We equip vacuum and process-gas benches and need a steady supply of a heated differential pressure gauge of the capacitance type.
It is bolted down, piped on both sides and left running for years.

1. Volume is 600 a year. This is a premium instrument: steady readings come before price, but heavy tooling would not pay back.
2. It reads how far the measuring side lies above the reference side, from 0 to 100 Torr (13.3 kPa), within 0.25% of reading after calibration. It stands indoors at 5 to 40 °C.
3. Measuring gas may be corrosive and carry vapour that condenses at up to 40 °C. It must not condense in the sensor. Reference gas is clean and dry. Both sides also see vacuum, so nothing that outgasses may touch the gas.
4. Both sides together may reach 2.75 bar gauge. A difference of 110 kPa either way, as when one side is vented to air with the other under vacuum, must not call for recalibration.
5. Our pipes meet 12.7 mm tube ends on one axis, 62.4 mm above the mounting face and 31.7 mm in front of the bolt pattern's centre. The measuring end lies 120.7 mm right of that centre, the reference end 106.2 mm left. Each takes 200 N sideways.
6. It bolts through four 7.9 mm holes, 171.5 mm apart along the pipe axis and 101.6 mm across.
7. Closed and without cables, it is at most 120 mm high and 195 mm from front to back, and weighs under 4 kg.
8. It runs on 115 or 230 V through an IEC C14 inlet. A six-contact size 14S connector gives 0 to 10 V and 4 to 20 mA into 500 ohms, at the same time.
9. We adjust it live, from above. The cover opens with a screwdriver and swings at least 120 degrees, and no finger may then reach mains parts.
10. The main electronics can be exchanged with the pipes in place.

The designer's answer:

**One face for dirty gas, the other for electrodes**

The corrosive side decides the sensor. Electrodes on both sides of a foil would give the largest signal, but would put ceramic, metal film and glass seals in the measuring gas. I put both electrodes on the reference side: a centre disc of 20 mm and a ring of 30 to 36 mm. When the foil bows, its middle moves more than its edge, so the centre capacitance grows more than the ring's. The difference is the reading.

Less their 1 mm lead holes, the areas are 313 and 310 mm², about 1% apart. At a 0.25 mm gap each gives 8.85 pF/m × 313 mm² / 0.25 mm = 11 pF. The measuring gas touches only nickel alloy 625: tube, cup, baffle and foil.

**A taut foil over a 0.25 mm gap**

The foil spans 40 mm and is 0.125 mm thick. Left slack, it would bow by about the whole gap at full scale. Stretched to 200 MPa, it bows p·a²/(4σt) = 0.0133 × 20² / (4 × 200 × 0.125) = 0.053 mm. Its own stiffness should bring that to about 0.046 mm, 18% of the gap.

The electrode disc is alumina. Its step is 4 mm high, like the depth of its seat in the housing, so a 0.25 mm shim alone sets the gap. A wave spring holds the disc down with 145 N.

**Landing the foil when a side is vented**

At 110 kPa the foil must not hang free. After 0.25 mm it lands on the disc one way, and on the cup's floor and the flush baffle the other way. The whole push on it is 0.11 × π × 20² = 138 N, only 5% under the spring's 145 N, which its tolerance can use up. Before release I must work out how much the foil's rim carries, or choose a stronger spring. The foil is hard-rolled, with a yield of 1150 MPa. I estimate 710 MPa at its rim at 140 kPa.

**Why the sensor lives in an oven**

Alumina and alloy 625 expand differently, by about 6 millionths per kelvin. Over the 4 mm step and a 35 K swing of the room, the gap changes by 0.8 µm, or 0.3%. Sensitivity follows the square of the gap, so it shifts 0.65%, beyond the 0.25% allowed. An oven at 45 °C removes that swing and keeps the vapour from condensing.

The oven is an aluminium shell with a foil heater, inside 6 mm of closed-cell foam. In a 5 °C room the foam passes about 0.15 W/K. The measuring tube adds up to 10 W/mK × 45 mm² / 6 mm = 0.075 W/K. Together that is about 9 W; with the air films I expect 0.16 W/K, or 6.4 W. The heater gives 10 W, and a bimetal cut-out opens at 70 °C if control fails.

**Pipe loads stop in the walls**

A 4 mm plate is welded round the measuring tube and screwed inside the end wall. The load acts 46 mm outside it: 200 × 46 / 117 mm³ = 79 MPa in the tube. Behind the plate the tube carries only sensor and oven.

A rigid line to the other wall would trap the sensor. A 6.35 mm tube with a 4.6 mm bore, 95 mm long, has a stiffness of 193,000 × 15 / 95 = 30 kN/mm, so a 0.1 mm error in the welded box would push with up to 3 kN. A bellows of about 18 N/mm takes up 2 mm either way instead. The reference port is a 316L bulkhead fitting, keyed by two flats in its own wall plate. A metal-gasket face seal joins it to the bellows line.

**Fitting between the bolts**

The bolt rows lie 85.75 mm from the centre. A box 152.4 mm long leaves 9.5 mm from each bolt's centre to the wall, enough for its head. The oven's insulation reaches 100.4 mm high, so a 52 mm transformer on top would break the 120 mm limit. In a row of its own at the rear it would make the box 204 mm deep. It therefore stands in the rear left corner, and beside it the main board stands on posts over the inlet and voltage selector.

The box is 1.5 mm steel, which also suits the snap-in inlet. It has about 0.11 m² of sheet, so another millimetre would add 0.9 kg and bring an estimated 3.2 kg past the 4 kg limit.

**Opening it live**

The lid turns on a rear hinge. A hook clip and a leaning M5 screw draw it down until the clip seats on the weld nut's collar, with the 5 mm gasket squeezed 32%. The rim presses about 900 mm² of foam; at roughly 0.1 MPa that is 90 N, half of it at the clip. The bracket is sized for 100 N. Seven turns free the clip while the screw stays in its nut.

A folded 1 mm polycarbonate hood covers the inlet and selector. Its largest opening, where the transformer leads enter, is 10.5 mm high; a test finger is 12 mm.

**Processes for 600 a year**

- Box, lid, flanges and clamp bracket are laser cut, folded where needed, welded and powder coated. A die-cast box would need a costly die. Holes stay clear of the bends.
- Cup, housing, cover and oven parts are turned. Foil seats are lapped, and chamfers clear the turned corners.
- The disc is pressed, fired and ground, so it has no undercuts.
- The foil starts as a 100 mm blank, is stretched, welded in taut and trimmed last.
- Foam and hood are cut with steel-rule dies, which ask for webs about as wide as the sheet is thick.

**Bought in**

I buy the glass feedthroughs, wave spring, face-seal gland, heater, thermistor, cut-out, transformer, inlet, selector, receptacle, hinge and fasteners.

**Order of assembly**

1. Weld tube and baffle into the cup, then the taut foil between cup and housing.
2. Weld feedthroughs and reference line to the cover. Stack springs, thrust ring, disc and shim on it, lower the cell over them, weld and leak test.
3. Add the oven base, weld on the wall plate, then add sensor board, shell, cap, heater and foam.
4. Weld and coat the box; fit and wire the mains parts.
5. Angle the oven in, measuring tube first, and screw its plate to the wall. Fit the reference port and make up the face seal.
6. Lower the board unit in, connect it, hang the lid and calibrate warm.

**Check against the brief**

1. Volume: met by processes with light tooling. Price: not costed.
2. Range: by calculation, full scale uses 18% of the gap; to be tested. Accuracy: to be tested; I expect about 0.15% of reading after the linearity trim. The 40 °C room needs its own test, because the oven is only 5 K warmer and the electronics heat the box too. So does 5 °C at low mains voltage. The box's own warming must be worked out first; if it reaches 5 K, the oven must run hotter.
3. Condensation: 45 °C against 40 °C, to be tested with the oven control. The tube outside the oven is unheated, so the buyer must still be asked whether he can keep the pipe warm; if not, the tube needs a heater. Outgassing: met; the gas meets only metal, ceramic and glass. Corrosion: open until the buyer names his gases.
4. Line pressure: the cover's 3.5 mm web sees about 6 MPa, before its holes. The bellows is the thin wall; to be proof tested. Overload of 110 kPa: to be tested.
5. Tube ends: positions met, 62.4 mm up, 31.7 mm forward, 120.7 and 106.2 mm out. Tube stress is 79 MPa on the measuring side and 200 × 26.5 / 117 = 45 MPa at the reference port's hexagon, each below its metal's yield: at least 275 MPa for alloy 625 and 170 MPa for 316L. End walls of 1.5 mm: stress to be worked out, flexing to be tested.
6. Bolt pattern: met, four 7.9 mm holes at 171.5 × 101.6 mm.
7. Size: met, 108.2 mm high with the label and 175.6 mm from clip to hinge. Mass: estimated 3.2 kg, to be weighed.
8. Inlet, voltage selection and connector: met (C14, 115/230 V, 14S with six contacts). Both outputs: to be tested.
9. Lid: met, 185 degrees. Adjusters: not in the model yet; to be placed along the main board's top edge. Finger access: the largest opening is 10.5 mm against the finger's 12 mm; to be tested, because the thin hood can flex.
10. Exchange: met. Unplugged and freed by four screws from behind, the board unit lifts out past the oven. Pull the mains plug first: the hood comes out too.

The main trade-off is the thin foil. Full line pressure on the measuring side, against air or vacuum on the other, pushes with more than the spring's 145 N and can lift the disc and overstretch the foil, so that mistake calls for recalibration. Whether the buyer's valves prevent it is an open question; otherwise the disc needs a fixed stop. The oven also needs a few hours to settle before zero is set. Life over years: not shown; foil tension and electronics need a long run.

design.py (build123d, millimetres) builds the pieces and their assembly, and ends with product, the parts list, where each made piece names the folder of its shop programs. Its other words: bodies: what moves as one, the first standing still; joins: how the copies of a body hold; joints: a tree, each at 0 in the pose drawn; after: joints that move first; holds_by: the pair that keeps a setting, or hand, or load; stops: copies that meet at the end of a range; springs: their two ends; order: each copy with the way it comes from, and how far; show: about six seconds of the product at work; stands: false if it is held, hung or bolted down; mounted: what a wall, door or bench holds; comes_out: pulls right out; along: threaded on before the wire is fixed; in_place: wound, tied or threaded where it sits; yearly: how many are made in a year; spec: the ratings, loads, sizes and flows of such a product; turn: leaves its place by turning; harnesses: wires and cables with their ends, holds and runs, cut to length. Part 1 of 2:

FILE: design.py
"""Heated differential capacitance manometer, 100 Torr, in a hinged steel box."""
from math import cos, radians, sin, tan

from build123d import *


CLEAR = {3: 3.4, 4: 4.5}  # clearance holes
UP, DOWN = (Align.CENTER, Align.CENTER, Align.MIN), (Align.CENTER, Align.CENTER, Align.MAX)

# Box and mounting flanges
BOX, BOX_H, SHEET, BOX_R = 152.4, 101, 1.5, 3
FLANGE_SPAN, FLANGE_W, FLANGE_T, FLANGE_R = 190.5, 127, 2, 9.5
FLANGE_L = 44  # laps under the floor
BOLT_D, BOLT_X, BOLT_Y = 7.9, 171.5, 101.6
WALL, INSIDE, FLOOR = BOX / 2, BOX / 2 - SHEET, FLANGE_T + SHEET

# Lid
LID, LID_H, TOP, LID_R, CORNER_GAP = 158.4, 13.4, 107.9, 1.5, 0.2  # the corner seams are drawn without their dressed welds
LIP_L, LIP_UP, LIP_RISE, LIP_RELIEF = 116, 1.5, 0.8, 1.5  # reliefs beside the lip
LABEL_L, LABEL_W, LABEL_T, LABEL_Y = 80, 35, 0.25, 28
GASKET, GASKET_W, GASKET_T = 154, 10, 5  # the rim squeezes it 32%
HINGE_L, KNUCKLES, KNUCKLE_D, PIN_D, LEAF_W, LEAF_T = 150, 12, 4.9, 2.5, 13, 1.2
HINGE_Y, HINGE_Z = LID / 2 - SHEET - LEAF_T + KNUCKLE_D / 2, 88
LIP_Y, LIP_Z = -LID / 2 - 2 * LID_R - SHEET / 2, TOP - LID_H + LIP_UP + LIP_RISE  # middle of the lip's edge

# Lid clamp: its frame leans with the screw, from where that enters the bracket
CLAMP_W, CLAMP_LEAN, CLAMP_OUT, CLAMP_Z, TOE, TOE_R = 31, 15, 10.7, 74, 6.5, 3
BRACKET_T, BRACKET_R, BRACKET_H = 2.5, 2, 13
COLLAR_D, COLLAR_H, BARREL_D = 11, 2, 6.9  # weld nut: its collar seats the clip before the gasket is crushed
CLIP_T, CLIP_R, SLOT_L, SLOT_W = 2, 1.25, 15, 5.8
HOOK_SINK = 1  # the lip's edge seats this far past the hook's centre
CLAMP_M, CLAMP_PITCH, CLAMP_L, CLAMP_TURNS = 5, 0.8, 16, 7
CLIP_LIFT, CLIP_TIP = 4, 15
CLAMP = Location((0, -WALL - CLAMP_OUT, CLAMP_Z), (CLAMP_LEAN, 0, 0))
HOOK = (CLAMP.inverse() * Pos(0, LIP_Y, LIP_Z - HOOK_SINK)).position - Vector(0, 0, COLLAR_H)

# Ports: 1/2 inch weld ends
PORT_Y, PORT_Z = 44.5 - WALL, FLANGE_T + 60.4  # from the box's front and underside
TUBE_D, TUBE_BORE, PX_OUT, PR_OUT, EDGE = 12.7, 10.2, 44.5, 30, 0.3
WINDOW_D, PORT_PCD, PX_TURN, PR_TURN = 35, 45, 0, 180
PLATE_D, PLATE_T = 57, 4
HEX_AF, HEX_T, HEX_TURN = 25.4 * 13 / 16, 5, 45
PILOT_D, PILOT_AF, PILOT_L, KEYHOLE_D, KEYHOLE_AF = 16.5, 14.6, 2.5, 17.3, 14.9  # two flats key the Pr port in its plate
# 1/4 face seal, thread 9/16-18
SEAL_M, SEAL_PITCH, SEAL_BORE, NOSE_D, NOSE_L, BEAD_D, BEAD_H, BEAD_W = 14.29, 1.411, 4.6, 12.2, 4.8, 7.85, 0.4, 1.6
SEAL_OD, SEAL_ID, SEAL_T, GLAND_D, GLAND_L, SEAL_AF, JAM_T = 11.9, 5.6, 0.7, 6.35, 28, 19.05, 6
RELIEF_L, MOUTH_L = 2.5, 27
PR_TUBE_L, BELLOWS_D, BELLOWS_L, CUFF_L, CUFF_BORE = 27, 9.5, 23, 2, 6.4

# Sensor capsule
CAPSULE_D, SPAN_D, FOIL_T, FOIL_MPA, GAP = 54, 40, 0.125, 200, 0.25
BLANK_D, GRIP_PCD, GRIP_SCREWS, GRIP_D, PUSHER_D = 100, 90, 12, 80, 70  # the foil's blank and the rings that stretch it
CUP_H, CHAMBER_H, WELL_D, WELL_H, CUP_PCD, CUP_TAP = 9, 0.25, 24, 1, 32, 5
PX_SOCKET, PR_SOCKET = 5.5, 2.5  # the tubes bottom on shoulders this deep
BAFFLE_D, BAFFLE_T, TAB_R, TAB_W, REGISTER_D = 18, 1, 14, 5, 28.6
SEAT_D, SEAT_H, RING_D, RING_BORE, RING_T = 47, 4, 46.8, 39, 1
SHIM_D, SHIM_BORE, ROOT_W, CHAMFER = 45.8, 38.4, 1.2, 0.5  # chamfers clear the turned corners, R0.4 at most
DISC_T, STEP_D, LAND_H, CENTRE_D, OUTER_ID, OUTER_OD = 5, 38, 0.5, 20, 30, 36
VENT_D, LEAD_D, POCKET_D, POCKET_H, POCKET_MOUTH = 2, 1, 3.6, 3, 4.4
CONTACTS = [(8, 0), (16.5, 0)]  # over the centre electrode and the ring electrode
WAVE_OD, WAVE_ID, WAVE_T, WAVE_H = 46.6, 39.2, 0.6, 2.2
COVER_H, COVER_T, SPIGOT_H, COVER_PCD, COVER_TAP, PLAY = 9.5, 3.5, 1.5, 45, 6.8, 0.1
EYELET_D, GLASS_D, LEAD_IN, LEAD_OUT, GUIDE_D = 5, 3.6, 4.7, 11, 2
SPRING_D, SPRING_WIRE, SPRING_FREE = 2.8, 0.3, 11
DISC_H = SEAT_H + DISC_T  # its step is as high as the seat, so the shim, chosen at assembly, sets the gap
HOUSING_H = GAP + DISC_H + RING_T + WAVE_H + SPIGOT_H
SPRING_L = POCKET_H + RING_T + WAVE_H + SPIGOT_H + COVER_H - COVER_T - LEAD_IN

# Oven
SHELL_D, SHELL_BORE, SHELL_L, CAP_T, CAP_TAP, SINK_D, SINK_IN = 63.5, 57, 64, 8, 6, 6.8, 4.5
BASE_BORE, CAP_BORE, FOAM_T = 13, 23, 6
SHELL_TURN, CUP_TURN, COVER_TURN = 90, 60, 90  # first of each ring of three screws
HEATER_W, HEATER_T, HEATER_TURN, NOTCH_L, NOTCH_ARC, SEAM_ARC, SLIT_W = 44, 0.3, 110, 16, 16, 1, 1
PLUG_AT, PLUG_D = (-17, 10), 14
PROBES, PROBE_AF, PROBE_H, PROBE_STUD = [(-10, -17), (10, -17)], 10, 7, 6  # thermistor, cut-out
CAP_D, WRAP_BORE = SHELL_BORE - PLAY, SHELL_D + 2 * HEATER_T
FOAM_D = WRAP_BORE + 2 * FOAM_T

# Boards and mains parts
PCB_T, PCB_HOLE, SENSOR_PCB_D, PCB_SLOT, STANDOFF_L, POST_L = 1.6, 3.2, 55, 8, 8, 35
POSTS = [(-7, 59), (66, 59), (27, 15), (66, 15)]  # x and z on the rear wall
MAIN_X, MAIN_Z, MAIN_CUT = (-15, 71), (9, 99), 25
GUARD_X, GUARD_Z, GUARD_T, GUARD_R, GUARD_DEEP, GUARD_GATE = (-14, 73), (5, 66), 1, 2, 34, 9  # no finger passes the gate
INLET_AT, INLET_CUT, INLET_BACK = (46.5, 30), (27.5, 32), 32
INLET_PINS = {"L": (-7, 3), "N": (7, 3), "PE": (0, 7)}  # IEC 60320 C14, seen from outside
SELECTOR_AT, SELECTOR_CUT, SELECTOR_PITCH, SELECTOR_TRAVEL = (10, 31.5), (8, 14), 33, 5
SELECTOR_T, SELECTOR_BACK, SELECTOR_PINS = 2.5, 15, {"1": (4, 4), "2": (-4, 4), "3": (-4, -4), "4": (4, -4)}
TRANSFORMER_AT, TRANSFORMER_PITCH, FOOT_T, COIL_W, COIL_H = (-49, 51), 74, 1.5, 44, 39
EARTH_STUDS = [Location((38, INSIDE, 57), (90, 0, 0)), Location((-27, INSIDE, 80), (90, 0, 0)),
               Location((-27, 15, TOP - SHEET), (180, 0, 0))]
STUD_FLANGE, LUG_T = 1, 0.8  # the first stud takes the inlet's earth, the others the lid's strap
WIRE_STUDS, P_D, P_W, P_T, P_REACH = [(18, 57), (-9, 57)], 6, 10, 1.2, 11  # P-clips on the floor hold the mains wires
PENNY_D, PENNY_T = 9, 0.8  # washers on both sides of the guard

# Signal receptacle, MIL-DTL-5015 size 14S
SOCKET_AT, SOCKET_D, SOCKET_HOLE, SOCKET_PITCH, SOCKET_T, SOCKET_BACK = (-53.3, 76), 22.2, 22.6, 23, 3, 16
SOCKET_OUT = 14.3  # from its flange to its mouth
SOCKET_PINS = {pin: (4.2 * sin(radians(60 * n)), 4.2 * cos(radians(60 * n))) for n, pin in enumerate("ABCDEF")}
SOCKET_SCREWS = [(SOCKET_AT[0] + s * SOCKET_PITCH / 2, SOCKET_AT[1] - s * SOCKET_PITCH / 2) for s in (-1, 1)]
SELECTOR_SCREWS = [(SELECTOR_AT[0], SELECTOR_AT[1] + s * SELECTOR_PITCH / 2) for s in (-1, 1)]
FEET = [(TRANSFORMER_AT[0], TRANSFORMER_AT[1] + s * TRANSFORMER_PITCH / 2) for s in (-1, 1)]
WASHER_T = {3: 0.5, 4: 0.8}

# Stations on the port axis, from Px toward Pr
X_BASE = INSIDE - PLATE_T - FOAM_T
X_CUP = X_BASE - CAP_T
X_FOIL = X_CUP - CUP_H
X_HOUSING = X_FOIL - FOIL_T
X_RING = X_HOUSING - GAP - DISC_H
X_COVER = X_HOUSING - HOUSING_H
X_BACK = X_COVER - COVER_H
X_BOARD = X_BACK - STANDOFF_L
X_END = X_BASE - SHELL_L
X_BELLOWS = X_BACK + PR_SOCKET - PR_TUBE_L + CUFF_L
X_BEAD = X_BELLOWS - BELLOWS_L + CUFF_L - GLAND_L
PX_TUBE_L = WALL + PX_OUT - X_CUP + PX_SOCKET
STUB_L, SHANK_L = PR_OUT + SHEET, INSIDE + X_BEAD - SEAL_T  # either side of the hexagon's seat


def axial(x, at=(0, 0), turn=0):
    """A place across the port axis: its x points to the front, y up and z toward Pr."""
    return Plane((x, PORT_Y, PORT_Z), (0, -1, 0), (-1, 0, 0)).location * Pos(*at) * Rot(0, 0, turn)


def facing(y, at=(0, 0)):
    """A place on an upright plane: its y points up and z to the front."""
    return Location((at[0], y, at[1]), (90, 0, 0))


def three(pcd, turn):
    return [(pcd / 2 * cos(radians(turn + a)), pcd / 2 * sin(radians(turn + a))) for a in (0, 120, 240)]


def radial(d, z):
    """The three screw places round an end of the oven, z pointing outward."""
    return [Rot(0, 0, SHELL_TURN + a) * Location((d / 2, 0, z), (0, 90, 0)) for a in (0, 120, 240)]


def ring(outside, bore, height):
    with BuildPart() as part:
        with BuildSketch():
            Circle(outside / 2)
            Circle(bore / 2, mode=Mode.SUBTRACT)
        extrude(amount=height)
    return part.part


# Enclosure

def front_holes():
    with BuildSketch() as holes:
        with Locations(SOCKET_AT):
            Circle(SOCKET_HOLE / 2)
        with Locations(SOCKET_SCREWS):
            Circle(CLEAR[3] / 2)
    return holes.sketch


def rear_holes():
    with BuildSketch() as holes:
        with Locations(INLET_AT):
            RectangleRounded(*INLET_CUT, 1)
        with Locations(SELECTOR_AT):
            RectangleRounded(*SELECTOR_CUT, 1)
        with Locations(POSTS + SELECTOR_SCREWS):
            Circle(CLEAR[3] / 2)
        with Locations(FEET):
            Circle(4 / 2)
    return holes.sketch


def floor_holes():
    with BuildSketch() as holes:
        with Locations(WIRE_STUDS):
            Circle(4 / 2)
    return holes.sketch


def make_body():
    """Front, floor and rear, folded as one U."""
    with BuildPart() as body:
        with BuildSketch(Plane.YZ):
            with Locations((0, FLANGE_T + BOX_H)):
                RectangleRounded(BOX, 2 * BOX_H, BOX_R + SHEET)
                RectangleRounded(2 * INSIDE, 2 * (BOX_H - SHEET), BOX_R, mode=Mode.SUBTRACT)
        extrude(amount=WALL, both=True)
        split(bisect_by=Plane.XY.offset(FLANGE_T + BOX_H), keep=Keep.BOTTOM)
        for holes, way in ((front_holes(), 1), (rear_holes(), -1)):
            extrude(Plane.XZ * holes, way * WALL, mode=Mode.SUBTRACT)
        extrude(floor_holes(), FLOOR, mode=Mode.SUBTRACT)
    return body.part


def end_wall(turn):
    with BuildPart() as wall:
        with BuildSketch() as blank:
            with Locations((PORT_Y, FLOOR - PORT_Z)):
                Rectangle(2 * INSIDE, BOX_H - SHEET, align=(Align.CENTER, Align.MIN))
            fillet(blank.vertices().group_by(Axis.Y)[0], BOX_R)
            Circle(WINDOW_D / 2, mode=Mode.SUBTRACT)
            with Locations(three(PORT_PCD, turn)):
                Circle(CLEAR[4] / 2, mode=Mode.SUBTRACT)
        extrude(amount=SHEET)
    return wall.part


def make_pr_wall():
    return end_wall(PR_TURN)


def make_px_wall():
    return end_wall(PX_TURN)


def make_flange():
    with BuildPart() as flange:
        with BuildSketch() as blank:
            Rectangle(FLANGE_L, FLANGE_W, align=(Align.MAX, Align.CENTER))
            fillet(blank.vertices().group_by(Axis.X)[-1], FLANGE_R)
            with Locations(((BOLT_X - FLANGE_SPAN) / 2, 0)), GridLocations(0, BOLT_Y, 1, 2):
                Circle(BOLT_D / 2, mode=Mode.SUBTRACT)
        extrude(amount=FLANGE_T)
    return flange.part


def lid_gore(length):
    """A bend's tapered end, which runs on into the corner. It starts at the origin and lies along x."""
    with BuildPart() as gore:
        with BuildSketch(Plane.YZ):
            Circle(LID_R + SHEET)
            Circle(LID_R, mode=Mode.SUBTRACT)
            Rectangle(LID_H, LID_H, align=Align.MIN, mode=Mode.INTERSECT)
        extrude(amount=length)
        with BuildSketch(Plane.YZ.offset(-length / 3), mode=Mode.PRIVATE) as cut:
            with PolarLocations(LID_R / 2, 1, 120):
                Rectangle(LID_R + SHEET, 5 * SHEET, align=Align.MIN)
            with PolarLocations(LID_R / 2, 1, 160):
                Rectangle(LID_R + SHEET, 5 * SHEET, align=Align.MIN)
        add(Solid.extrude_linear_with_rotation(cut.sketch.face(), (-length / 3, 0, 0), (5 * length / 3, 0, 0), -150), mode=Mode.SUBTRACT)
    return gore.part


def make_lid():
    """A folded tray whose front skirt is rolled up into a lip. Its top lies on z = 0."""
    flat = LID / 2 - SHEET - LID_R
    gore = Pos(flat, flat, -SHEET - LID_R) * lid_gore(LID_R - CORNER_GAP)
    with BuildPart() as lid:
        for plane in (Plane.YZ, Plane.XZ):
            with BuildSketch(plane):
                with Locations((0, -LID_H)):
                    RectangleRounded(LID, 2 * LID_H, LID_R + SHEET)
                    RectangleRounded(LID - 2 * SHEET, 2 * (LID_H - SHEET), LID_R, mode=Mode.SUBTRACT)
                    Rectangle(LID, LID_H, align=(Align.CENTER, Align.MAX), mode=Mode.SUBTRACT)
            extrude(amount=flat, both=True)
        with BuildSketch(Plane.XY.offset(-LID_H)):  # the skirts run on to close the corners
            with GridLocations(0, LID - SHEET, 1, 2):
                Rectangle(LID, SHEET)
            with GridLocations(LID - SHEET, 0, 2, 1):
                Rectangle(SHEET, LID - 2 * (SHEET + CORNER_GAP))
        extrude(amount=LID_H - SHEET - LID_R)
        with PolarLocations(0, 4):
            add([gore, gore.mirror(Plane.YZ)])
        with Locations((0, (SHEET - LID) / 2, -LID_H)):
            Box(LIP_L + 2 * LIP_RELIEF, SHEET, LIP_UP, align=UP, mode=Mode.SUBTRACT)
            with GridLocations(LIP_L + LIP_RELIEF, 0, 2, 1):
                Box(LIP_RELIEF, SHEET, LIP_UP + LIP_RISE, align=UP, mode=Mode.SUBTRACT)
        with BuildSketch(Plane.XY.offset(LIP_UP - LID_H)):
            with Locations((0, (SHEET - LID) / 2)):
                Rectangle(LIP_L, SHEET)
        revolve(axis=Axis((0, -LID / 2 - LID_R, LIP_UP - LID_H), (-1, 0, 0)), revolution_arc=180)
        with Locations((0, LIP_Y, LIP_UP - LID_H)):
            Box(LIP_L, SHEET, LIP_RISE, align=UP)
    return lid.part


def make_lid_gasket():
    with BuildPart() as gasket:
        with BuildSketch():
            RectangleRounded(GASKET, GASKET, 2)
            RectangleRounded(GASKET - 2 * GASKET_W, GASKET - 2 * GASKET_W, 2, mode=Mode.SUBTRACT)
        extrude(amount=GASKET_T)
    return gasket.part


def make_label():
    with BuildPart() as label:
        with BuildSketch():
            RectangleRounded(LABEL_L, LABEL_W, 2)
        extrude(amount=LABEL_T)
    return label.part


def make_clamp_bracket():
    """An open angle; its origin is the weld nut's seat on the sloping foot."""
    foot, heel = Plane.XY.rotated((CLAMP_LEAN, 0, 0)), CLAMP_OUT - BRACKET_T
    toe = foot.from_local_coords((0, -TOE, 0))
    with BuildPart() as bracket:
        with BuildSketch(Plane.YZ):
            with BuildLine():
                FilletPolyline((toe.Y, toe.Z), (heel, heel * tan(radians(CLAMP_LEAN))), (heel, BRACKET_H), radius=BRACKET_R)
                offset(amount=BRACKET_T, side=Side.RIGHT)
            make_face()
        extrude(amount=CLAMP_W / 2, both=True)
        fillet(bracket.edges().filter_by(Axis((0, 0, 0), foot.z_dir)).group_by(Axis.Y)[0], TOE_R)
        fillet(bracket.edges().filter_by(Axis.Y).group_by(Axis.Z)[-1], TOE_R)
        with Locations(foot):
            Hole((BARREL_D + PLAY) / 2)
    return bracket.part


def make_clip():
    """A slotted foot, an upright, and a hook that hangs in the lid's lip."""
    back = HOOK.Y - CLIP_R
    with BuildPart() as clip:
        with BuildSketch(Plane.YZ):
            with BuildLine():
                leg = FilletPolyline((-TOE, 0), (back, 0), (back, HOOK.Z), radius=CLIP_R + CLIP_T)
                hook = JernArc((back, HOOK.Z), (0, 1), CLIP_R, -180)
                Line(hook @ 1, hook @ 1 - Vector(0, HOOK_SINK))
                offset(amount=CLIP_T, side=Side.LEFT)
            make_face()
        extrude(amount=CLAMP_W / 2, both=True)
        fillet(clip.edges().filter_by(Axis.Z).group_by(Axis.Y)[0], TOE_R)
        with BuildSketch():
            SlotOverall(SLOT_L, SLOT_W)
        extrude(amount=CLIP_T, mode=Mode.SUBTRACT)
    return clip.part


# Ports

def plate_blank(bore, across=PLATE_D):
    with BuildSketch() as opening:
        Circle(bore / 2)
        Rectangle(PLATE_D, across, rotation=HEX_TURN, mode=Mode.INTERSECT)
    with BuildSketch() as blank:
        Circle(PLATE_D / 2)
        add(opening.sketch, mode=Mode.SUBTRACT)
    return blank.sketch


def tapped_plate(blank):
    with BuildPart() as plate:
        extrude(blank, PLATE_T)
        with Locations(three(PORT_PCD, 0)):
            Hole(4 / 2)
    return plate.part


def make_port_plate():
    """Its screws end below its inner face, which leaves that free for the jam nut's spanner."""
    return tapped_plate(plate_blank(KEYHOLE_D, KEYHOLE_AF))


def make_px_plate():
    """Welded round the Px tube: pipe loads end in the wall, and behind it the tube carries only sensor and oven."""
    return tapped_plate(plate_blank(TUBE_D + 2 * PLAY))


def make_pr_port():
    """Bulkhead fitting: 1/2 inch weld end outside, 1/4 male face seal inside. The hexagon seats on z = 0."""
    face, lead, neck = SHANK_L - BEAD_H, (SEAL_M - NOSE_D) / 2, PILOT_L + RELIEF_L
    with BuildPart() as port:
        Cylinder(TUBE_D / 2, STUB_L, align=DOWN)
        chamfer(port.edges().sort_by(Axis.Z)[0], EDGE)
        with BuildSketch():
            RegularPolygon(HEX_AF / 2, 6, major_radius=False)
        extrude(amount=-HEX_T)
        with BuildSketch():  # pilot
            Circle(PILOT_D / 2)
            Rectangle(HEX_AF, PILOT_AF, mode=Mode.INTERSECT)
        extrude(amount=PILOT_L)
        with BuildSketch(Plane.XZ):  # relief, thread, nose and sealing bead
            with BuildLine():
                side = Polyline(((BEAD_D - BEAD_W) / 2, face), (0, face), (0, 0), (NOSE_D / 2, 0), (NOSE_D / 2, neck),
                                (SEAL_M / 2, neck), (SEAL_M / 2, SHANK_L - NOSE_L - lead), (NOSE_D / 2, SHANK_L - NOSE_L),
                                (NOSE_D / 2, face), ((BEAD_D + BEAD_W) / 2, face))
                ThreePointArc(side @ 1, (BEAD_D / 2, SHANK_L), side @ 0)
            make_face()
        revolve(axis=Axis.Z)
        with Locations((0, 0, MOUTH_L - STUB_L)):
            Cylinder(TUBE_BORE / 2, MOUTH_L, align=DOWN, mode=Mode.SUBTRACT)
            Cone(TUBE_BORE / 2, 0, TUBE_BORE / 2 * tan(radians(20)), align=UP, mode=Mode.SUBTRACT)
        Hole(SEAL_BORE / 2)
    return port.part


def make_px_tube():
    with BuildPart() as tube:
        Cylinder(TUBE_D / 2, PX_TUBE_L, align=UP)
        chamfer(tube.edges().filter_by(GeomType.CIRCLE), EDGE)
        Hole(TUBE_BORE / 2)
    return tube.part


def make_pr_tube():
    return ring(GLAND_D, SEAL_BORE, PR_TUBE_L)


def make_bellows():  # its folds are drawn as a sleeve
    """Takes up 2 either way of the welded box's length, and its growth and flexing, so that none of these loads the capsule."""
    return ring(BELLOWS_D, CUFF_BORE, BELLOWS_L)


# Sensor capsule

def make_px_cup():
    with BuildPart() as cup:
        Cylinder(CAPSULE_D / 2, CUP_H, align=UP)
        with Locations((0, 0, CUP_H)):
            Hole(SPAN_D / 2, CHAMBER_H)
            Hole(REGISTER_D / 2, CHAMBER_H + BAFFLE_T)
            CounterBoreHole(TUBE_BORE / 2, WELL_D / 2, CHAMBER_H + BAFFLE_T + WELL_H)
        Hole((TUBE_D + PLAY) / 2, PX_SOCKET)
        with Locations(three(CUP_PCD, CUP_TURN)):
            Hole(3 / 2, CUP_TAP)
    return cup.part


def make_baffle():
    """Lies over the inlet well, flush with the floor, with three tabs in the register; gas passes between them."""
    with BuildPart() as baffle:
        with BuildSketch() as blank:
            Circle(BAFFLE_D / 2)
            with PolarLocations(TAB_R / 2, 3):
                Rectangle(TAB_R, TAB_W)
            fillet(blank.vertices(), 1)
        extrude(amount=BAFFLE_T)
    return baffle.part


def make_diaphragm():
    """Hard-rolled foil (yield 1150 MPa), as trimmed: a larger blank is stretched to FOIL_MPA and welded in while taut.
    It bows 0.046 at 100 Torr. On its stops its rim bears 710 MPa at 140 kPa and 1000 at 275 kPa."""
    with BuildPart() as foil:
        Cylinder(CAPSULE_D / 2, FOIL_T, align=UP)
    return foil.part


def make_reference_housing():
    with BuildPart() as housing:
        Cylinder(CAPSULE_D / 2, HOUSING_H, align=UP)
        with Locations((0, 0, HOUSING_H)):
            CounterBoreHole(SPAN_D / 2, SEAT_D / 2, HOUSING_H - SEAT_H)
        chamfer(housing.edges().group_by(Axis.Z)[-1].sort_by(SortBy.RADIUS)[0], CHAMFER)
    return housing.part


def make_gap_shim():
    """Centred on the disc's step, so that it stays inside the seat's turned corner."""
    return ring(SHIM_D, SHIM_BORE, GAP)


def make_electrode_disc(stock=0):
    """Palladium film covers two lands of equal area and runs through the lead holes to the spring pockets."""
    with BuildPart() as disc:
        with BuildSketch(Plane.XY.offset(LAND_H)):
            Circle(OUTER_OD / 2)
            Circle(OUTER_ID / 2, mode=Mode.SUBTRACT)
            Circle(CENTRE_D / 2)
        extrude(amount=-LAND_H - stock)
        with Locations((0, 0, DISC_H)):
            Cylinder(STEP_D / 2 + stock, DISC_H - LAND_H, align=DOWN)
            Cylinder(RING_D / 2 + stock, DISC_T + stock, align=DOWN)
        chamfer(disc.edges().filter_by(GeomType.CIRCLE).group_by(SortBy.RADIUS)[-1].sort_by(Axis.Z)[0], CHAMFER + stock)
        with Locations((0, 0, SEAT_H - stock)):  # grinding relief at the root of the step
            add(ring(STEP_D + 2 * ROOT_W, STEP_D + 2 * stock, CHAMFER + stock), mode=Mode.SUBTRACT)
        with Locations((0, 0, DISC_H)):
            with Locations(CONTACTS):
                CounterSinkHole(POCKET_D / 2, POCKET_MOUTH / 2, POCKET_H, 90)
                Hole(LEAD_D / 2)
            with PolarLocations((CENTRE_D + OUTER_ID) / 4, 4, 45):
                Hole(VENT_D / 2)
    return disc.part


def make_thrust_ring():
    return ring(RING_D, RING_BORE, RING_T)


def make_contact_spring():  # the coil is drawn as its sleeve
    return ring(SPRING_D, SPRING_D - 2 * SPRING_WIRE, SPRING_L)


def make_pr_cover():
    """Its spigot centres in the housing and loads the wave spring."""
    with BuildPart() as cover:
        Cylinder(CAPSULE_D / 2, COVER_H, align=UP)
        Cylinder((SEAT_D - PLAY) / 2, SPIGOT_H, align=DOWN)
        with Locations((0, 0, COVER_H - COVER_T)):
            Cylinder(RING_BORE / 2, COVER_H, align=DOWN, mode=Mode.SUBTRACT)
        with Locations((0, 0, COVER_H)):
            CounterBoreHole(SEAL_BORE / 2, CUFF_BORE / 2, PR_SOCKET)
        with Locations(CONTACTS):
            Hole((EYELET_D + PLAY) / 2)
        with Locations((0, 0, COVER_H)), Locations(three(COVER_PCD, COVER_TURN)):
            Hole(3 / 2, COVER_TAP)
    return cover.part


# Oven

def oven_end(bore, screws_z):
    with BuildPart() as end:
        add(ring(CAP_D, bore, CAP_T))
        with Locations(radial(CAP_D, screws_z)):
            Hole(3 / 2, CAP_TAP)
    return end.part


def make_oven_base():
    with BuildPart() as base:
        add(oven_end(BASE_BORE, SINK_IN))
        with Locations(three(CUP_PCD, CUP_TURN)), Locations(Rot(180, 0, 0)):
            CounterSinkHole(CLEAR[3] / 2, SINK_D / 2, counter_sink_angle=90)
    return base.part


def make_oven_cap():
    """Its bore passes over the face seal nut."""
    with BuildPart() as cap:
        add(oven_end(CAP_BORE, CAP_T - SINK_IN))
        with Locations(PROBES):
            Hole(4 / 2)
        with Locations(PLUG_AT):
            Hole(PLUG_D / 2)
    return cap.part


def make_oven_shell():
    with BuildPart() as shell:
        add(ring(SHELL_D, SHELL_BORE, SHELL_L))
        with Locations(radial(SHELL_D, SINK_IN) + radial(SHELL_D, SHELL_L - SINK_IN)):
            CounterSinkHole(CLEAR[3] / 2, SINK_D / 2, CAP_T, 90)
    return shell.part


def make_foam_wrap():
    """A strip laid round the heater, with a notch for its leads opposite the seam."""
    with BuildPart() as wrap:
        for arc, length, mode in ((360 - SEAM_ARC, SHELL_L, Mode.ADD), (NOTCH_ARC, NOTCH_L, Mode.SUBTRACT)):
            with BuildSketch(Plane.XZ.rotated((0, 0, -arc / 2))):
                with Locations((WRAP_BORE / 2, SHELL_L)):
                    Rectangle(FOAM_T, length, align=(Align.MIN, Align.MAX))
            revolve(axis=Axis.Z, revolution_arc=arc, mode=mode)
    return wrap.part


def slit_pad(bore):
    with BuildPart() as pad:
        add(ring(FOAM_D, bore, FOAM_T))
        Box(FOAM_D, SLIT_W, FOAM_T, align=(Align.MIN, Align.CENTER, Align.MIN), mode=Mode.SUBTRACT)
    return pad.part


def make_px_pad():
    return slit_pad(TUBE_D)


def make_pr_pad():
    with BuildPart() as pad:
        add(slit_pad(BELLOWS_D + 1))
        with Locations(PLUG_AT):
            Hole(PLUG_D / 2)
        with Locations(PROBES):
            Hole(PROBE_AF / 2 + 1)
    return pad.part


# Boards and guard

def make_sensor_board():
    with BuildPart() as board:
        with BuildSketch():
            Circle(SENSOR_PCB_D / 2)
            SlotCenterPoint((0, -SENSOR_PCB_D / 2), (0, 0), PCB_SLOT, mode=Mode.SUBTRACT)
        extrude(amount=PCB_T)
        with Locations(three(COVER_PCD, COVER_TURN)):
            Hole(PCB_HOLE / 2)
        with Locations(CONTACTS):
            Hole(LEAD_D / 2 + PLAY)
    return board.part


def make_main_board():
    with BuildPart() as board:
        with BuildSketch() as blank:
            with Locations((MAIN_X[0], MAIN_Z[0])):
                Rectangle(MAIN_X[1] - MAIN_X[0], MAIN_Z[1] - MAIN_Z[0], align=Align.MIN)
            chamfer(blank.vertices().group_by(Axis.X)[0].sort_by(Axis.Y)[0], MAIN_CUT)
        extrude(amount=PCB_T)
        with Locations(POSTS):
            Hole(PCB_HOLE / 2)
    return board.part


def make_mains_guard():
    """A hood over inlet and selector; the transformer's leads pass under its side."""
    (left, right), (low, high) = GUARD_X, GUARD_Z
    with BuildPart() as guard:
        with Locations((left, low)):
            Box(right - left, high - low, GUARD_T, align=Align.MIN)
        for edge, length in ((Plane((right, high, 0), (0, 1, 0), (1, 0, 0)), left - right + GUARD_T),
                             (Plane((left, low + GUARD_GATE, 0), (-1, 0, 0), (0, 1, 0)), high - low - GUARD_GATE - GUARD_T)):
            with BuildSketch(edge):
                with BuildLine():
                    FilletPolyline((0, 0), (GUARD_T + GUARD_R, 0), (GUARD_T + GUARD_R, -GUARD_DEEP), radius=GUARD_R)
                    offset(amount=GUARD_T, side=Side.LEFT)
                make_face()
            extrude(amount=length, dir=edge.z_dir)
        with Locations(POSTS):
            Hole(CLEAR[3] / 2)
    return guard.part


# Bought parts

def make_hinge_leaf(fixed):
    """The pin lies along x. The fixed leaf hangs down on the rear wall, the other stands inside the lid's skirt."""
    back, pitch = WALL - HINGE_Y if fixed else -KNUCKLE_D / 2, HINGE_L / KNUCKLES
    with BuildPart() as leaf:
        with BuildSketch(Plane.YZ):
            Circle(KNUCKLE_D / 2)
            with Locations((back, 0)):
                Rectangle(LEAF_T, LEAF_W, align=(Align.MIN, Align.MAX if fixed else Align.MIN))
            Circle((PIN_D if fixed else PIN_D + PLAY) / 2, mode=Mode.SUBTRACT)
        extrude(amount=HINGE_L / 2, both=True)
        with Locations((pitch / 2 if fixed else -pitch / 2, 0)), GridLocations(2 * pitch, 0, KNUCKLES // 2, 1):
            Box(pitch + 0.4, KNUCKLE_D + 1, KNUCKLE_D + 1, mode=Mode.SUBTRACT)
    return leaf.part


def make_hinge_pin():
    with BuildPart() as pin:
        Cylinder(PIN_D / 2, HINGE_L, rotation=(0, 90, 0))
        chamfer(pin.edges().filter_by(GeomType.CIRCLE), CHAMFER)
    return pin.part


def make_clamp_screw():
    with BuildPart() as screw:
        Cylinder(4.4, 5, align=UP)
        fillet(screw.edges().sort_by(Axis.Z)[-1], 2.2)
        with Locations((0, 0, 5)):
            Box(1.2, 9, 1.6, align=DOWN, rotation=(0, 0, 60), mode=Mode.SUBTRACT)
        Cylinder(CLAMP_M / 2, CLAMP_L, align=DOWN)
    return screw.part


def make_weld_nut():
    with BuildPart() as nut:
        Cylinder(COLLAR_D / 2, COLLAR_H, align=UP)
        Cylinder(BARREL_D / 2, BRACKET_T, align=DOWN)
        Hole(CLAMP_M / 2)
    return nut.part


def make_pan_screw(m, length):
    d, h = {3: (5.6, 2.4), 4: (8, 3.1)}[m]
    with BuildPart() as screw:
        Cylinder(d / 2, h, align=UP)
        fillet(screw.edges().sort_by(Axis.Z)[-1], 0.55 * h)
        with Locations((0, 0, h)), PolarLocations(0, 2, angular_range=180):
            Box(m, m / 4, h / 2, align=DOWN, mode=Mode.SUBTRACT)
        Cylinder(m / 2, length, align=DOWN)
    return screw.part


def make_sunk_screw(length):
    with BuildPart() as screw:
        Cone(1.5, 3.36, 1.86, align=DOWN)
        Cylinder(1.5, length, align=DOWN)
        with BuildSketch():
            RegularPolygon(1, 6, major_radius=False)
        extrude(amount=-1.3, mode=Mode.SUBTRACT)
    return screw.part


def make_hexagon(af, height, m, depth=0, stud=0):
    """Nuts, standoffs and screw-in probes: tapped from the top, with or without a stud below."""
    with BuildPart() as part:
        with BuildSketch():
            RegularPolygon(af / 2, 6, major_radius=False)
        extrude(amount=height)
        if depth:
            with Locations((0, 0, height)):
                Hole(m / 2, depth)
        if stud:
            Cylinder(m / 2, stud, align=DOWN)
    return part.part


def make_lock_nut(m, af):
    with BuildPart() as nut:
        add(make_hexagon(af, 0.8 * m, m))
        Cylinder(0.47 * af, m + 1, align=UP)
        Hole(m / 2)
    return nut.part


def make_clinch_stud():  # without its flush, ribbed head
    with BuildPart() as stud:
        Cylinder(2, 10, align=UP)
    return stud.part


def make_earth_stud():
    with BuildPart() as stud:
        Cylinder(2.75, STUD_FLANGE, align=UP)
        Cylinder(2, 10, align=UP)
    return stud.part


def make_p_clip():  # drawn closed, its legs as one
    with BuildPart() as clip:
        with BuildSketch(Plane.YZ):
            with Locations((-P_REACH, 0)):
                Rectangle(P_REACH + P_W / 2, 2 * P_T, align=Align.MIN)
            with Locations((-P_REACH, P_D / 2 + P_T)):
                Circle(P_D / 2 + P_T)
                Circle(P_D / 2, mode=Mode.SUBTRACT)
        extrude(amount=P_W / 2, both=True)
        Hole(2.2)
    return clip.part


def make_gland():
    with BuildPart() as gland:
        with BuildSketch(Plane.XZ):
            Polygon((SEAL_BORE / 2, 0.7), (3.4, 0.7), (4, 0), (4.6, 0.7), (NOSE_D / 2, 0.7), (NOSE_D / 2, 5), (4.2, 5), (4.2, 9),
                    (GLAND_D / 2, 10), (GLAND_D / 2, GLAND_L), (SEAL_BORE / 2, GLAND_L), align=None)
        revolve(axis=Axis.Z)
    return gland.part


def make_gland_nut():  # the thrust race that keeps its torque off gland and bellows is not drawn
    with BuildPart() as nut:
        with BuildSketch(Plane.XY.offset(8.2)):
            RegularPolygon(SEAL_AF / 2, 6, major_radius=False)
            Circle(4.4, mode=Mode.SUBTRACT)
        extrude(amount=-20.6)
        with Locations((0, 0, 5)):
            Cylinder(SEAL_M / 2, 20, align=DOWN, mode=Mode.SUBTRACT)
        Cylinder(0.8, SEAL_AF, rotation=(90, 0, 0), mode=Mode.SUBTRACT)  # leak test holes
    return nut.part


def make_wave_spring():
    wave, turns = (WAVE_H - WAVE_T) / 2, [radians(a) for a in range(0, 360, 9)]
    rims = [Edge.make_spline([(d / 2 * cos(a), d / 2 * sin(a), wave + wave * cos(4 * a)) for a in turns], periodic=True)
            for d in (WAVE_ID, WAVE_OD)]
    with BuildPart() as spring:
        extrude(Face.make_surface_from_curves(*rims), amount=WAVE_T, dir=(0, 0, 1))
    return spring.part


def make_feedthrough_eyelet():
    with BuildPart() as eyelet:
        Cylinder(EYELET_D / 2, COVER_T, align=UP)
        with Locations((0, 0, COVER_T)):
            Cylinder(EYELET_D / 2 + 0.7, 0.5, align=UP)  # the flange seats on the cover
        Hole(GLASS_D / 2)
    return eyelet.part


def make_feedthrough_pin():
    """Its guide holds the contact spring upright and reaches into the disc's pocket, which keys the disc to the cover."""
    with BuildPart() as pin:
        with Locations((0, 0, -LEAD_IN)):
            Cylinder(LEAD_D / 2, LEAD_IN + COVER_T + LEAD_OUT, align=UP)
            Cylinder(SPRING_D / 2 + 0.2, 0.6, align=UP)  # the contact spring's seat
            Cylinder(GUIDE_D / 2, SPRING_L - POCKET_H / 2, align=DOWN)
        chamfer(pin.edges().sort_by(Axis.Z)[0], CHAMFER)
    return pin.part


def make_heater():  # a strip, drawn as a closed ring
    with BuildPart() as heater:
        add(ring(WRAP_BORE, SHELL_D, HEATER_W))
        with Locations((SHELL_D / 2, 0, HEATER_W)):
            Box(1.5, 6, 6, align=(Align.MIN, Align.CENTER, Align.MAX))  # patch over the lead joints
    return heater.part


def make_receptacle_shell():
    with BuildPart() as shell:
        Cylinder(SOCKET_D / 2, SOCKET_OUT, align=UP)  # thread 7/8-20
        chamfer(shell.edges().sort_by(Axis.Z)[-1], 0.8)
        with BuildSketch():
            RectangleRounded(30.2, 30.2, 3.5)
            with GridLocations(SOCKET_PITCH, SOCKET_PITCH, 2, 2):
                Circle(1.6, mode=Mode.SUBTRACT)
        extrude(amount=-SOCKET_T)
        Cylinder(9.5, 11, align=DOWN)
        with Locations((0, 0, SOCKET_OUT)):
            CounterBoreHole(6.6, 8.6, SOCKET_OUT)
        with Locations((0, 8.3)):
            Box(1.4, 1.6, SOCKET_OUT - 0.5, align=UP)  # key
    return shell.part


def make_receptacle_insert():
    with BuildPart() as insert:
        with Locations((0, 0, SOCKET_OUT - 0.5)):
            Cylinder(6.6, SOCKET_OUT + 11.5, align=DOWN)
            with Locations(*SOCKET_PINS.values()):
                Hole(0.85, 9)
        with Locations((0, 0, -SOCKET_BACK)), Locations(*SOCKET_PINS.values()):
            Cylinder(1.1, 5, align=UP)  # solder cups
    return insert.part


def make_inlet():
    with BuildPart() as inlet:
        with BuildSketch():
            RectangleRounded(31, 36, 2)
        extrude(amount=3)
        with BuildSketch():
            RectangleRounded(INLET_CUT[0] - 0.4, INLET_CUT[1] - 0.4, 2.3)
        extrude(amount=-24)
        with BuildSketch(Plane.XY.offset(3)) as mouth:
            with Locations((0, 5)):
                Rectangle(24.6, 16.6)
            chamfer(mouth.vertices().group_by(Axis.Y)[-1], 5)
        extrude(amount=-16.5, mode=Mode.SUBTRACT)
        with Locations((0, 0, -14)), Locations(*INLET_PINS.values()):
            Box(2, 4, 15.5, align=UP)  # pins
            Box(0.8, 6.3, INLET_BACK - 14, align=DOWN)  # tabs
        with BuildSketch(Plane.XZ):  # snaps
            with Locations((0, -SHEET - PLAY)):
                Trapezoid(INLET_CUT[0] + 2, 7, 78, rotation=180, align=(Align.CENTER, Align.MIN))
        extrude(amount=4, both=True)
        with BuildSketch(Plane.XY.offset(3)):  # fuse drawer
            with Locations((0, -10.2)):
                Rectangle(24, 8)
                Rectangle(23, 7, mode=Mode.SUBTRACT)
        extrude(amount=-1.5, mode=Mode.SUBTRACT)
    return inlet.part


def make_selector():
    with BuildPart() as switch:
        with BuildSketch():
            RectangleRounded(12, SELECTOR_PITCH + 7, 3)
            with GridLocations(0, SELECTOR_PITCH, 1, 2):
                Circle(CLEAR[3] / 2, mode=Mode.SUBTRACT)
        extrude(amount=SELECTOR_T)
        Box(14, 23, 11, align=UP)
        Box(*SELECTOR_CUT, 4, align=UP, mode=Mode.SUBTRACT)
        with Locations((0, 0, SELECTOR_BACK)), Locations(*SELECTOR_PINS.values()):
            Box(0.5, 2.8, 4, align=DOWN)  # solder lugs
    return switch.part


def make_selector_slider():
    with BuildPart() as slider:
        Box(SELECTOR_CUT[0] - 0.2, SELECTOR_CUT[1] - SELECTOR_TRAVEL, 4, align=UP)
        Box(SELECTOR_CUT[0], 1, 1.5, align=UP, mode=Mode.SUBTRACT)  # screwdriver slot
    return slider.part


def make_transformer_coil():
    with BuildPart() as coil:
        with BuildSketch(Plane.XY.offset(11)):
            RectangleRounded(COIL_W, COIL_H, 6)
        extrude(amount=30)
    return coil.part


def make_transformer_core():
    with BuildPart() as core:
        with BuildSketch():
            RectangleRounded(22, TRANSFORMER_PITCH + 12, 3)
            with GridLocations(0, TRANSFORMER_PITCH, 1, 2):
                Circle(CLEAR[4] / 2, mode=Mode.SUBTRACT)
        extrude(amount=FOOT_T)
        Box(22, 60, 52, align=UP)
        add(make_transformer_coil(), mode=Mode.SUBTRACT)
    return core.part

if __name__ == "__main__":
    flange, spring, p_clip = make_flange(), make_contact_spring(), make_p_clip()
    eyelet, glass, lead = make_feedthrough_eyelet(), ring(GLASS_D, LEAD_D, COVER_T), make_feedthrough_pin()
    m3x6, m3x10, m4x6 = (make_pan_screw(*size) for size in ((3, 6), (3, 10), (4, 6)))
    sunk8, sunk12, stud = make_sunk_screw(8), make_sunk_screw(12), make_clinch_stud()
    nut3, nut4 = make_lock_nut(3, 5.5), make_lock_nut(4, 7)
    washer3, washer4, penny = ring(7, 3.2, WASHER_T[3]), ring(9, 4.3, WASHER_T[4]), ring(PENNY_D, 3.2, PENNY_T)
    post, standoff = make_hexagon(5.5, POST_L, 3, POST_L), make_hexagon(5.5, STANDOFF_L, 3, 6, 6)
    probe, earth = make_hexagon(PROBE_AF, PROBE_H, 4, stud=PROBE_STUD), make_earth_stud()
    over, y_guard = Rot(180, 0, 0), INSIDE - POST_L - PENNY_T
    y_board = y_guard - GUARD_T - PENNY_T - STANDOFF_L
    px_screws, pr_screws, board_screws = three(PORT_PCD, PX_TURN), three(PORT_PCD, PR_TURN), three(COVER_PCD, COVER_TURN)
    assembly = Compound(children=[
        Pos() * make_body(),  # Body-1
        axial(-INSIDE) * make_pr_wall(),  # Pr wall-1
        axial(WALL) * make_px_wall(),  # Px wall-1
        *[Rot(0, 0, a) * Pos(FLANGE_SPAN / 2, 0) * flange for a in (0, 180)],  # Flange
        Pos(CLAMP.position) * make_clamp_bracket(),  # Clamp bracket-1
        CLAMP * make_weld_nut(),  # Weld nut-1
        CLAMP * Pos(0, 0, COLLAR_H) * make_clip(),  # Clip-1
        CLAMP * Pos(0, 0, COLLAR_H + CLIP_T) * make_clamp_screw(),  # Clamp screw-1
        Pos(0, 0, TOP) * make_lid(),  # Lid-1
        Pos(0, 0, TOP - SHEET - GASKET_T) * make_lid_gasket(),  # Lid gasket-1
        Pos(0, LABEL_Y, TOP) * make_label(),  # Label-1
        Pos(0, HINGE_Y, HINGE_Z) * make_hinge_leaf(True),  # Box leaf-1
        Pos(0, HINGE_Y, HINGE_Z) * make_hinge_leaf(False),  # Lid leaf-1
        Pos(0, HINGE_Y, HINGE_Z) * make_hinge_pin(),  # Hinge pin-1
        axial(INSIDE, turn=PX_TURN) * make_px_plate(),  # Px plate-1
        axial(PLATE_T - INSIDE, turn=PR_TURN) * make_port_plate(),  # Port plate-1
        *[axial(WALL, p) * over * washer4 for p in px_screws],  # Washer M4
        *[axial(WALL + WASHER_T[4], p) * over * m4x6 for p in px_screws],  # Px screw
        *[axial(-WALL, p) * washer4 for p in pr_screws],  # Washer M4
        *[axial(-WALL - WASHER_T[4], p) * m4x6 for p in pr_screws],  # Pr screw
        axial(-INSIDE, turn=HEX_TURN) * over * make_pr_port(),  # Pr port-1
        axial(PLATE_T + JAM_T - INSIDE) * make_hexagon(SEAL_AF, JAM_T, SEAL_M, JAM_T),  # Jam nut-1
        axial(X_BEAD) * ring(SEAL_OD, SEAL_ID, SEAL_T),  # Face seal gasket-1
        axial(X_BEAD) * over * make_gland(),  # Gland-1
        axial(X_BEAD) * over * make_gland_nut(),  # Gland nut-1
        axial(X_BELLOWS) * make_bellows(),  # Bellows-1
        axial(X_BACK + PR_SOCKET) * make_pr_tube(),  # Pr tube-1
        axial(WALL + PX_OUT) * make_px_tube(),  # Px tube-1
        axial(X_CUP) * make_px_cup(),  # Px cup-1
        axial(X_FOIL + CHAMBER_H + BAFFLE_T) * make_baffle(),  # Baffle-1
        axial(X_FOIL) * make_diaphragm(),  # Diaphragm-1
        axial(X_HOUSING) * make_reference_housing(),  # Reference housing-1
        axial(X_HOUSING - SEAT_H) * make_gap_shim(),  # Gap shim-1
        axial(X_HOUSING - GAP) * make_electrode_disc(),  # Electrode disc-1
        axial(X_RING) * make_thrust_ring(),  # Thrust ring-1
        axial(X_RING - RING_T) * make_wave_spring(),  # Wave spring-1
        *[axial(X_RING + POCKET_H, p) * spring for p in CONTACTS],  # Contact spring
        axial(X_COVER) * make_pr_cover(),  # Pr cover-1
        *[axial(X_BACK + COVER_T, p) * eyelet for p in CONTACTS],  # Feedthrough eyelet
        *[axial(X_BACK + COVER_T, p) * glass for p in CONTACTS],  # Feedthrough glass
        *[axial(X_BACK + COVER_T, p) * lead for p in CONTACTS],  # Feedthrough pin
        *[axial(X_BACK, p) * standoff for p in board_screws],  # Standoff
        axial(X_BOARD) * make_sensor_board(),  # Sensor board-1
        *[axial(X_BOARD - PCB_T, p) * m3x6 for p in board_screws],  # Screw M3
        axial(X_BASE) * make_oven_base(),  # Oven base-1
        *[axial(X_BASE, p) * over * sunk12 for p in three(CUP_PCD, CUP_TURN)],  # Cup screw
        axial(X_BASE) * make_oven_shell(),  # Oven shell-1
        axial(X_END + CAP_T) * make_oven_cap(),  # Oven cap-1
        *[axial(X_BASE) * p * sunk8 for z in (SINK_IN, SHELL_L - SINK_IN) for p in radial(SHELL_D, z)],  # Shell screw
        axial(X_BASE - (SHELL_L - HEATER_W) / 2, turn=HEATER_TURN) * make_heater(),  # Heater-1
        axial(X_END, PROBES[0]) * probe,  # Thermistor-1
        axial(X_END, PROBES[1]) * probe,  # Thermal cut-out-1
        axial(X_BASE, turn=HEATER_TURN) * make_foam_wrap(),  # Foam wrap-1
        axial(X_BASE + FOAM_T) * make_px_pad(),  # Px pad-1
        axial(X_END) * make_pr_pad(),  # Pr pad-1
        facing(-INSIDE, SOCKET_AT) * make_receptacle_shell(),  # Receptacle shell-1
        facing(-INSIDE, SOCKET_AT) * make_receptacle_insert(),  # Receptacle insert-1
        *[facing(-WALL, p) * washer3 for p in SOCKET_SCREWS],  # Washer M3
        *[facing(-WALL - WASHER_T[3], p) * m3x10 for p in SOCKET_SCREWS],  # Receptacle screw
        *[facing(SOCKET_T - INSIDE, p) * over * nut3 for p in SOCKET_SCREWS],  # Nut M3
        facing(WALL, INLET_AT) * over * make_inlet(),  # Mains inlet-1
        facing(INSIDE, SELECTOR_AT) * make_selector(),  # Voltage selector-1
        facing(INSIDE, SELECTOR_AT) * Pos(0, -SELECTOR_TRAVEL / 2) * make_selector_slider(),  # Selector slider-1
        *[facing(WALL, p) * over * m3x10 for p in SELECTOR_SCREWS],  # Selector screw
        *[facing(INSIDE - SELECTOR_T, p) * nut3 for p in SELECTOR_SCREWS],  # Nut M3
        *[facing(WALL, p) * over * m3x6 for p in POSTS],  # Screw M3
        *[facing(INSIDE, p) * post for p in POSTS],  # Post
        facing(y_guard) * make_mains_guard(),  # Mains guard-1
        *[facing(y, p) * penny for y in (y_guard + PENNY_T, y_guard - GUARD_T) for p in POSTS],  # Guard washer
        *[facing(y_board + STANDOFF_L, p) * standoff for p in POSTS],  # Standoff
        facing(y_board) * make_main_board(),  # Main board-1
        *[facing(y_board - PCB_T, p) * m3x6 for p in POSTS],  # Screw M3
        facing(INSIDE, TRANSFORMER_AT) * make_transformer_core(),  # Transformer core-1
        facing(INSIDE, TRANSFORMER_AT) * make_transformer_coil(),  # Transformer coil-1
        *[facing(WALL, p) * stud for p in FEET],  # Clinch stud
        *[facing(INSIDE - FOOT_T, p) * washer4 for p in FEET],  # Washer M4
        *[facing(INSIDE - FOOT_T - WASHER_T[4], p) * nut4 for p in FEET],  # Nut M4
        *[p * earth for p in EARTH_STUDS],  # Earth stud
        *[p * Pos(0, 0, STUD_FLANGE + LUG_T) * washer4 for p in EARTH_STUDS],  # Washer M4
        *[p * Pos(0, 0, STUD_FLANGE + LUG_T + WASHER_T[4]) * nut4 for p in EARTH_STUDS],  # Nut M4
        *[Pos(*p, FLANGE_T) * stud for p in WIRE_STUDS],  # Clinch stud
        *[Pos(*p, FLOOR) * p_clip for p in WIRE_STUDS],  # P-clip
        *[Pos(*p, FLOOR + 2 * P_T) * washer4 for p in WIRE_STUDS],  # Washer M4
        *[Pos(*p, FLOOR + 2 * P_T + WASHER_T[4]) * nut4 for p in WIRE_STUDS],  # Nut M4
    ])


def made(name, material, finish, **more):
    return {name: {"folder": name.lower().replace(" ", "_"), "material": material, "finish": finish, **more}}


def bought(name, material, finish, grams, *threads, **more):
    """Each thread is (male, diameter, pitch, from, to)."""
    listed = [dict(zip(("male", "d", "pitch", "from", "to"), t)) for t in threads]
    return {"bought": name, "material": material, "finish": finish, "grams": grams, "threads": listed, **more}


def copies(name, first, last):
    return [f"{name}-{n}" for n in range(first, last + 1)]


def put(way, travel, *names):
    return {"put": list(names), "from": way, "travel": travel}


def lower(aside, *names):
    """Lowered into the box beside its place, then slid home."""
    return {"put": list(names), "path": [aside, [0, 0, TOP]]}


def point(place, *at):
    return list((place * Pos(*at)).position)


def end(copy, by, at, out, **more):
    return {"on": copy, "by": by, "at": at, "out": out, **more}


def lug(n, out):
    stud = EARTH_STUDS[n - 1]
    return end(f"Earth stud-{n}", "ring M4", point(stud, 0, 0, STUD_FLANGE), out, row=list(Plane(stud).z_dir))


def clipped(n):
    return {"by": f"P-clip-{n}", "at": point(Pos(*WIRE_STUDS[n - 1], FLOOR), 0, -P_REACH, P_D / 2 + P_T), "along": RIGHT}


def plug(ref):
    return {"board": "Main board-1", "ref": ref}


RIGHT, LEFT, REAR, FRONT, ABOVE, BELOW = [1, 0, 0], [-1, 0, 0], [0, 1, 0], [0, -1, 0], [0, 0, 1], [0, 0, -1]
ZERO, SCREW_AXIS, LOOSE = [0, 0, 0], list(Plane(CLAMP).z_dir), 360 * CLAMP_TURNS
STEEL, ALLOY, STAINLESS, ALUMINIUM = "steel DC01", "nickel alloy 625", "stainless steel 316L", "aluminium 6061-T6"
PAINT, LINE_BAR, PIPE_N, OVEN_TILT = "#1f2f40 paint", 2.75, 200, 25
CAPSULE = ["Px tube-1", "Px cup-1", "Reference housing-1", "Pr cover-1", "Pr tube-1", "Bellows-1", "Gland-1", "Pr port-1"]
HINGE = "continuous weld-on hinge 26 x 1.2, 150 long"
GLAND = "face seal gland and anti-twist nut 1/4, tube 6.35, 28 long"
FEEDTHROUGH = "glass-to-metal feedthrough, one pin, 5 mm flanged eyelet"
RECEPTACLE = "receptacle MS3102A-14S-6S"
SELECTOR = "voltage selector slide switch 115/230 V, series-parallel, 2 A"
TRANSFORMER = "safety transformer EI60, 2 x 115 V to 18 V, 20 VA, with leads and thermal fuse"
PROBE_THREAD = (True, 4, 0.7, ZERO, [0, 0, -PROBE_STUD])

# Terminals
INLET_TABS = facing(WALL - INLET_BACK, INLET_AT) * Rot(180, 0, 0)
SELECTOR_LUGS = facing(INSIDE - SELECTOR_BACK, SELECTOR_AT)
SOCKET_CUPS = facing(SOCKET_BACK - INSIDE, SOCKET_AT)
COIL = facing(INSIDE, TRANSFORMER_AT) * Pos(COIL_W / 2, 0, 26)
PATCH = axial(X_END + NOTCH_L - 5, turn=HEATER_TURN) * Location((SHELL_D / 2 + 1.5, 0, 0), (0, 90, 0))

product = {
    "name": "Heated differential capacitance manometer",
    "yearly": 600,
    "pieces": {
        **made("Body", STEEL, PAINT),
        **made("Pr wall", STEEL, PAINT),
        **made("Px wall", STEEL, PAINT),
        **made("Flange", STEEL, PAINT),
        **made("Clamp bracket", STEEL, PAINT),
        **made("Lid", STEEL, PAINT),
        **made("Clip", STEEL, "#dcd8b4 zinc steel"),
        **made("Lid gasket", "foam", "black foam"),  # all foam is closed-cell EPDM
        **made("Label", "polyester film", "#77737f plastic"),
        **made("Port plate", "stainless steel 304", "stainless"),
        **made("Px plate", "stainless steel 304", "stainless"),
        **made("Pr port", STAINLESS, "stainless"),
        **made("Pr tube", STAINLESS, "stainless"),
        **made("Bellows", STAINLESS, "stainless"),
        **made("Px tube", ALLOY, "stainless"),
        **made("Px cup", ALLOY, "stainless"),
        **made("Baffle", ALLOY, "stainless"),
        **made("Diaphragm", ALLOY, "stainless"),
        **made("Reference housing", ALLOY, "stainless"),
        **made("Gap shim", ALLOY, "stainless"),
        **made("Electrode disc", "ceramic Al2O3", "white ceramic"),  # its palladium film is not drawn
        **made("Thrust ring", STAINLESS, "stainless"),
        **made("Contact spring", "stainless steel 304", "stainless"),
        **made("Pr cover", ALLOY, "stainless"),
        **made("Oven base", ALUMINIUM, "aluminium"),
        **made("Oven shell", ALUMINIUM, "aluminium"),
        **made("Oven cap", ALUMINIUM, "aluminium"),
        **made("Foam wrap", "foam", "light grey foam"),
        **made("Px pad", "foam", "light grey foam"),
        **made("Pr pad", "foam", "light grey foam"),
        **made("Sensor board", "FR4", "green"),
        **made("Main board", "FR4", "green"),
        **made("Mains guard", "PC V0", "white plastic"),
        "Box leaf": bought(HINGE, STEEL, PAINT, 25),
        "Lid leaf": bought(HINGE, STEEL, PAINT, 25),
        "Hinge pin": bought(HINGE, "stainless steel 304", "stainless", 6),  # held by crimping the end knuckles
        "Clamp screw": bought("slotted fillister head screw M5 x 16", "bolt steel 23MnB4", "zinc steel", 4,
                              (True, CLAMP_M, CLAMP_PITCH, ZERO, [0, 0, -CLAMP_L])),
        "Weld nut": bought("round weld nut M5, collar 11 x 2", "mild steel S235", PAINT, 1.5,
                           (False, CLAMP_M, CLAMP_PITCH, [0, 0, -BRACKET_T], [0, 0, COLLAR_H])),
        "Jam nut": bought("bulkhead nut 9/16-18", STAINLESS, "stainless", 7, (False, SEAL_M, SEAL_PITCH, ZERO, [0, 0, JAM_T])),
        "Face seal gasket": bought("metal seal gasket 1/4 face seal", STAINLESS, "stainless", 0.5),
        "Gland": bought(GLAND, STAINLESS, "stainless", 10),
        "Gland nut": bought(GLAND, STAINLESS, "stainless", 25, (False, SEAL_M, SEAL_PITCH, [0, 0, -12.4], [0, 0, -1])),
        "Wave spring": bought("wave spring washer 46.6 x 39.2 x 0.6, four waves, free height 2.9, 145 N, stainless",
                              "stainless spring steel 301", "stainless", 2.3, flexible=True),
        "Feedthrough eyelet": bought(FEEDTHROUGH, "stainless steel 304L", "stainless", 0.3),
        "Feedthrough glass": bought(FEEDTHROUGH, "glass", "#3f7f6a plastic", 0.1),  # comes fused to eyelet and pin
        "Feedthrough pin": bought(FEEDTHROUGH, "nickel alloy Kovar", "nickel", 0.2),
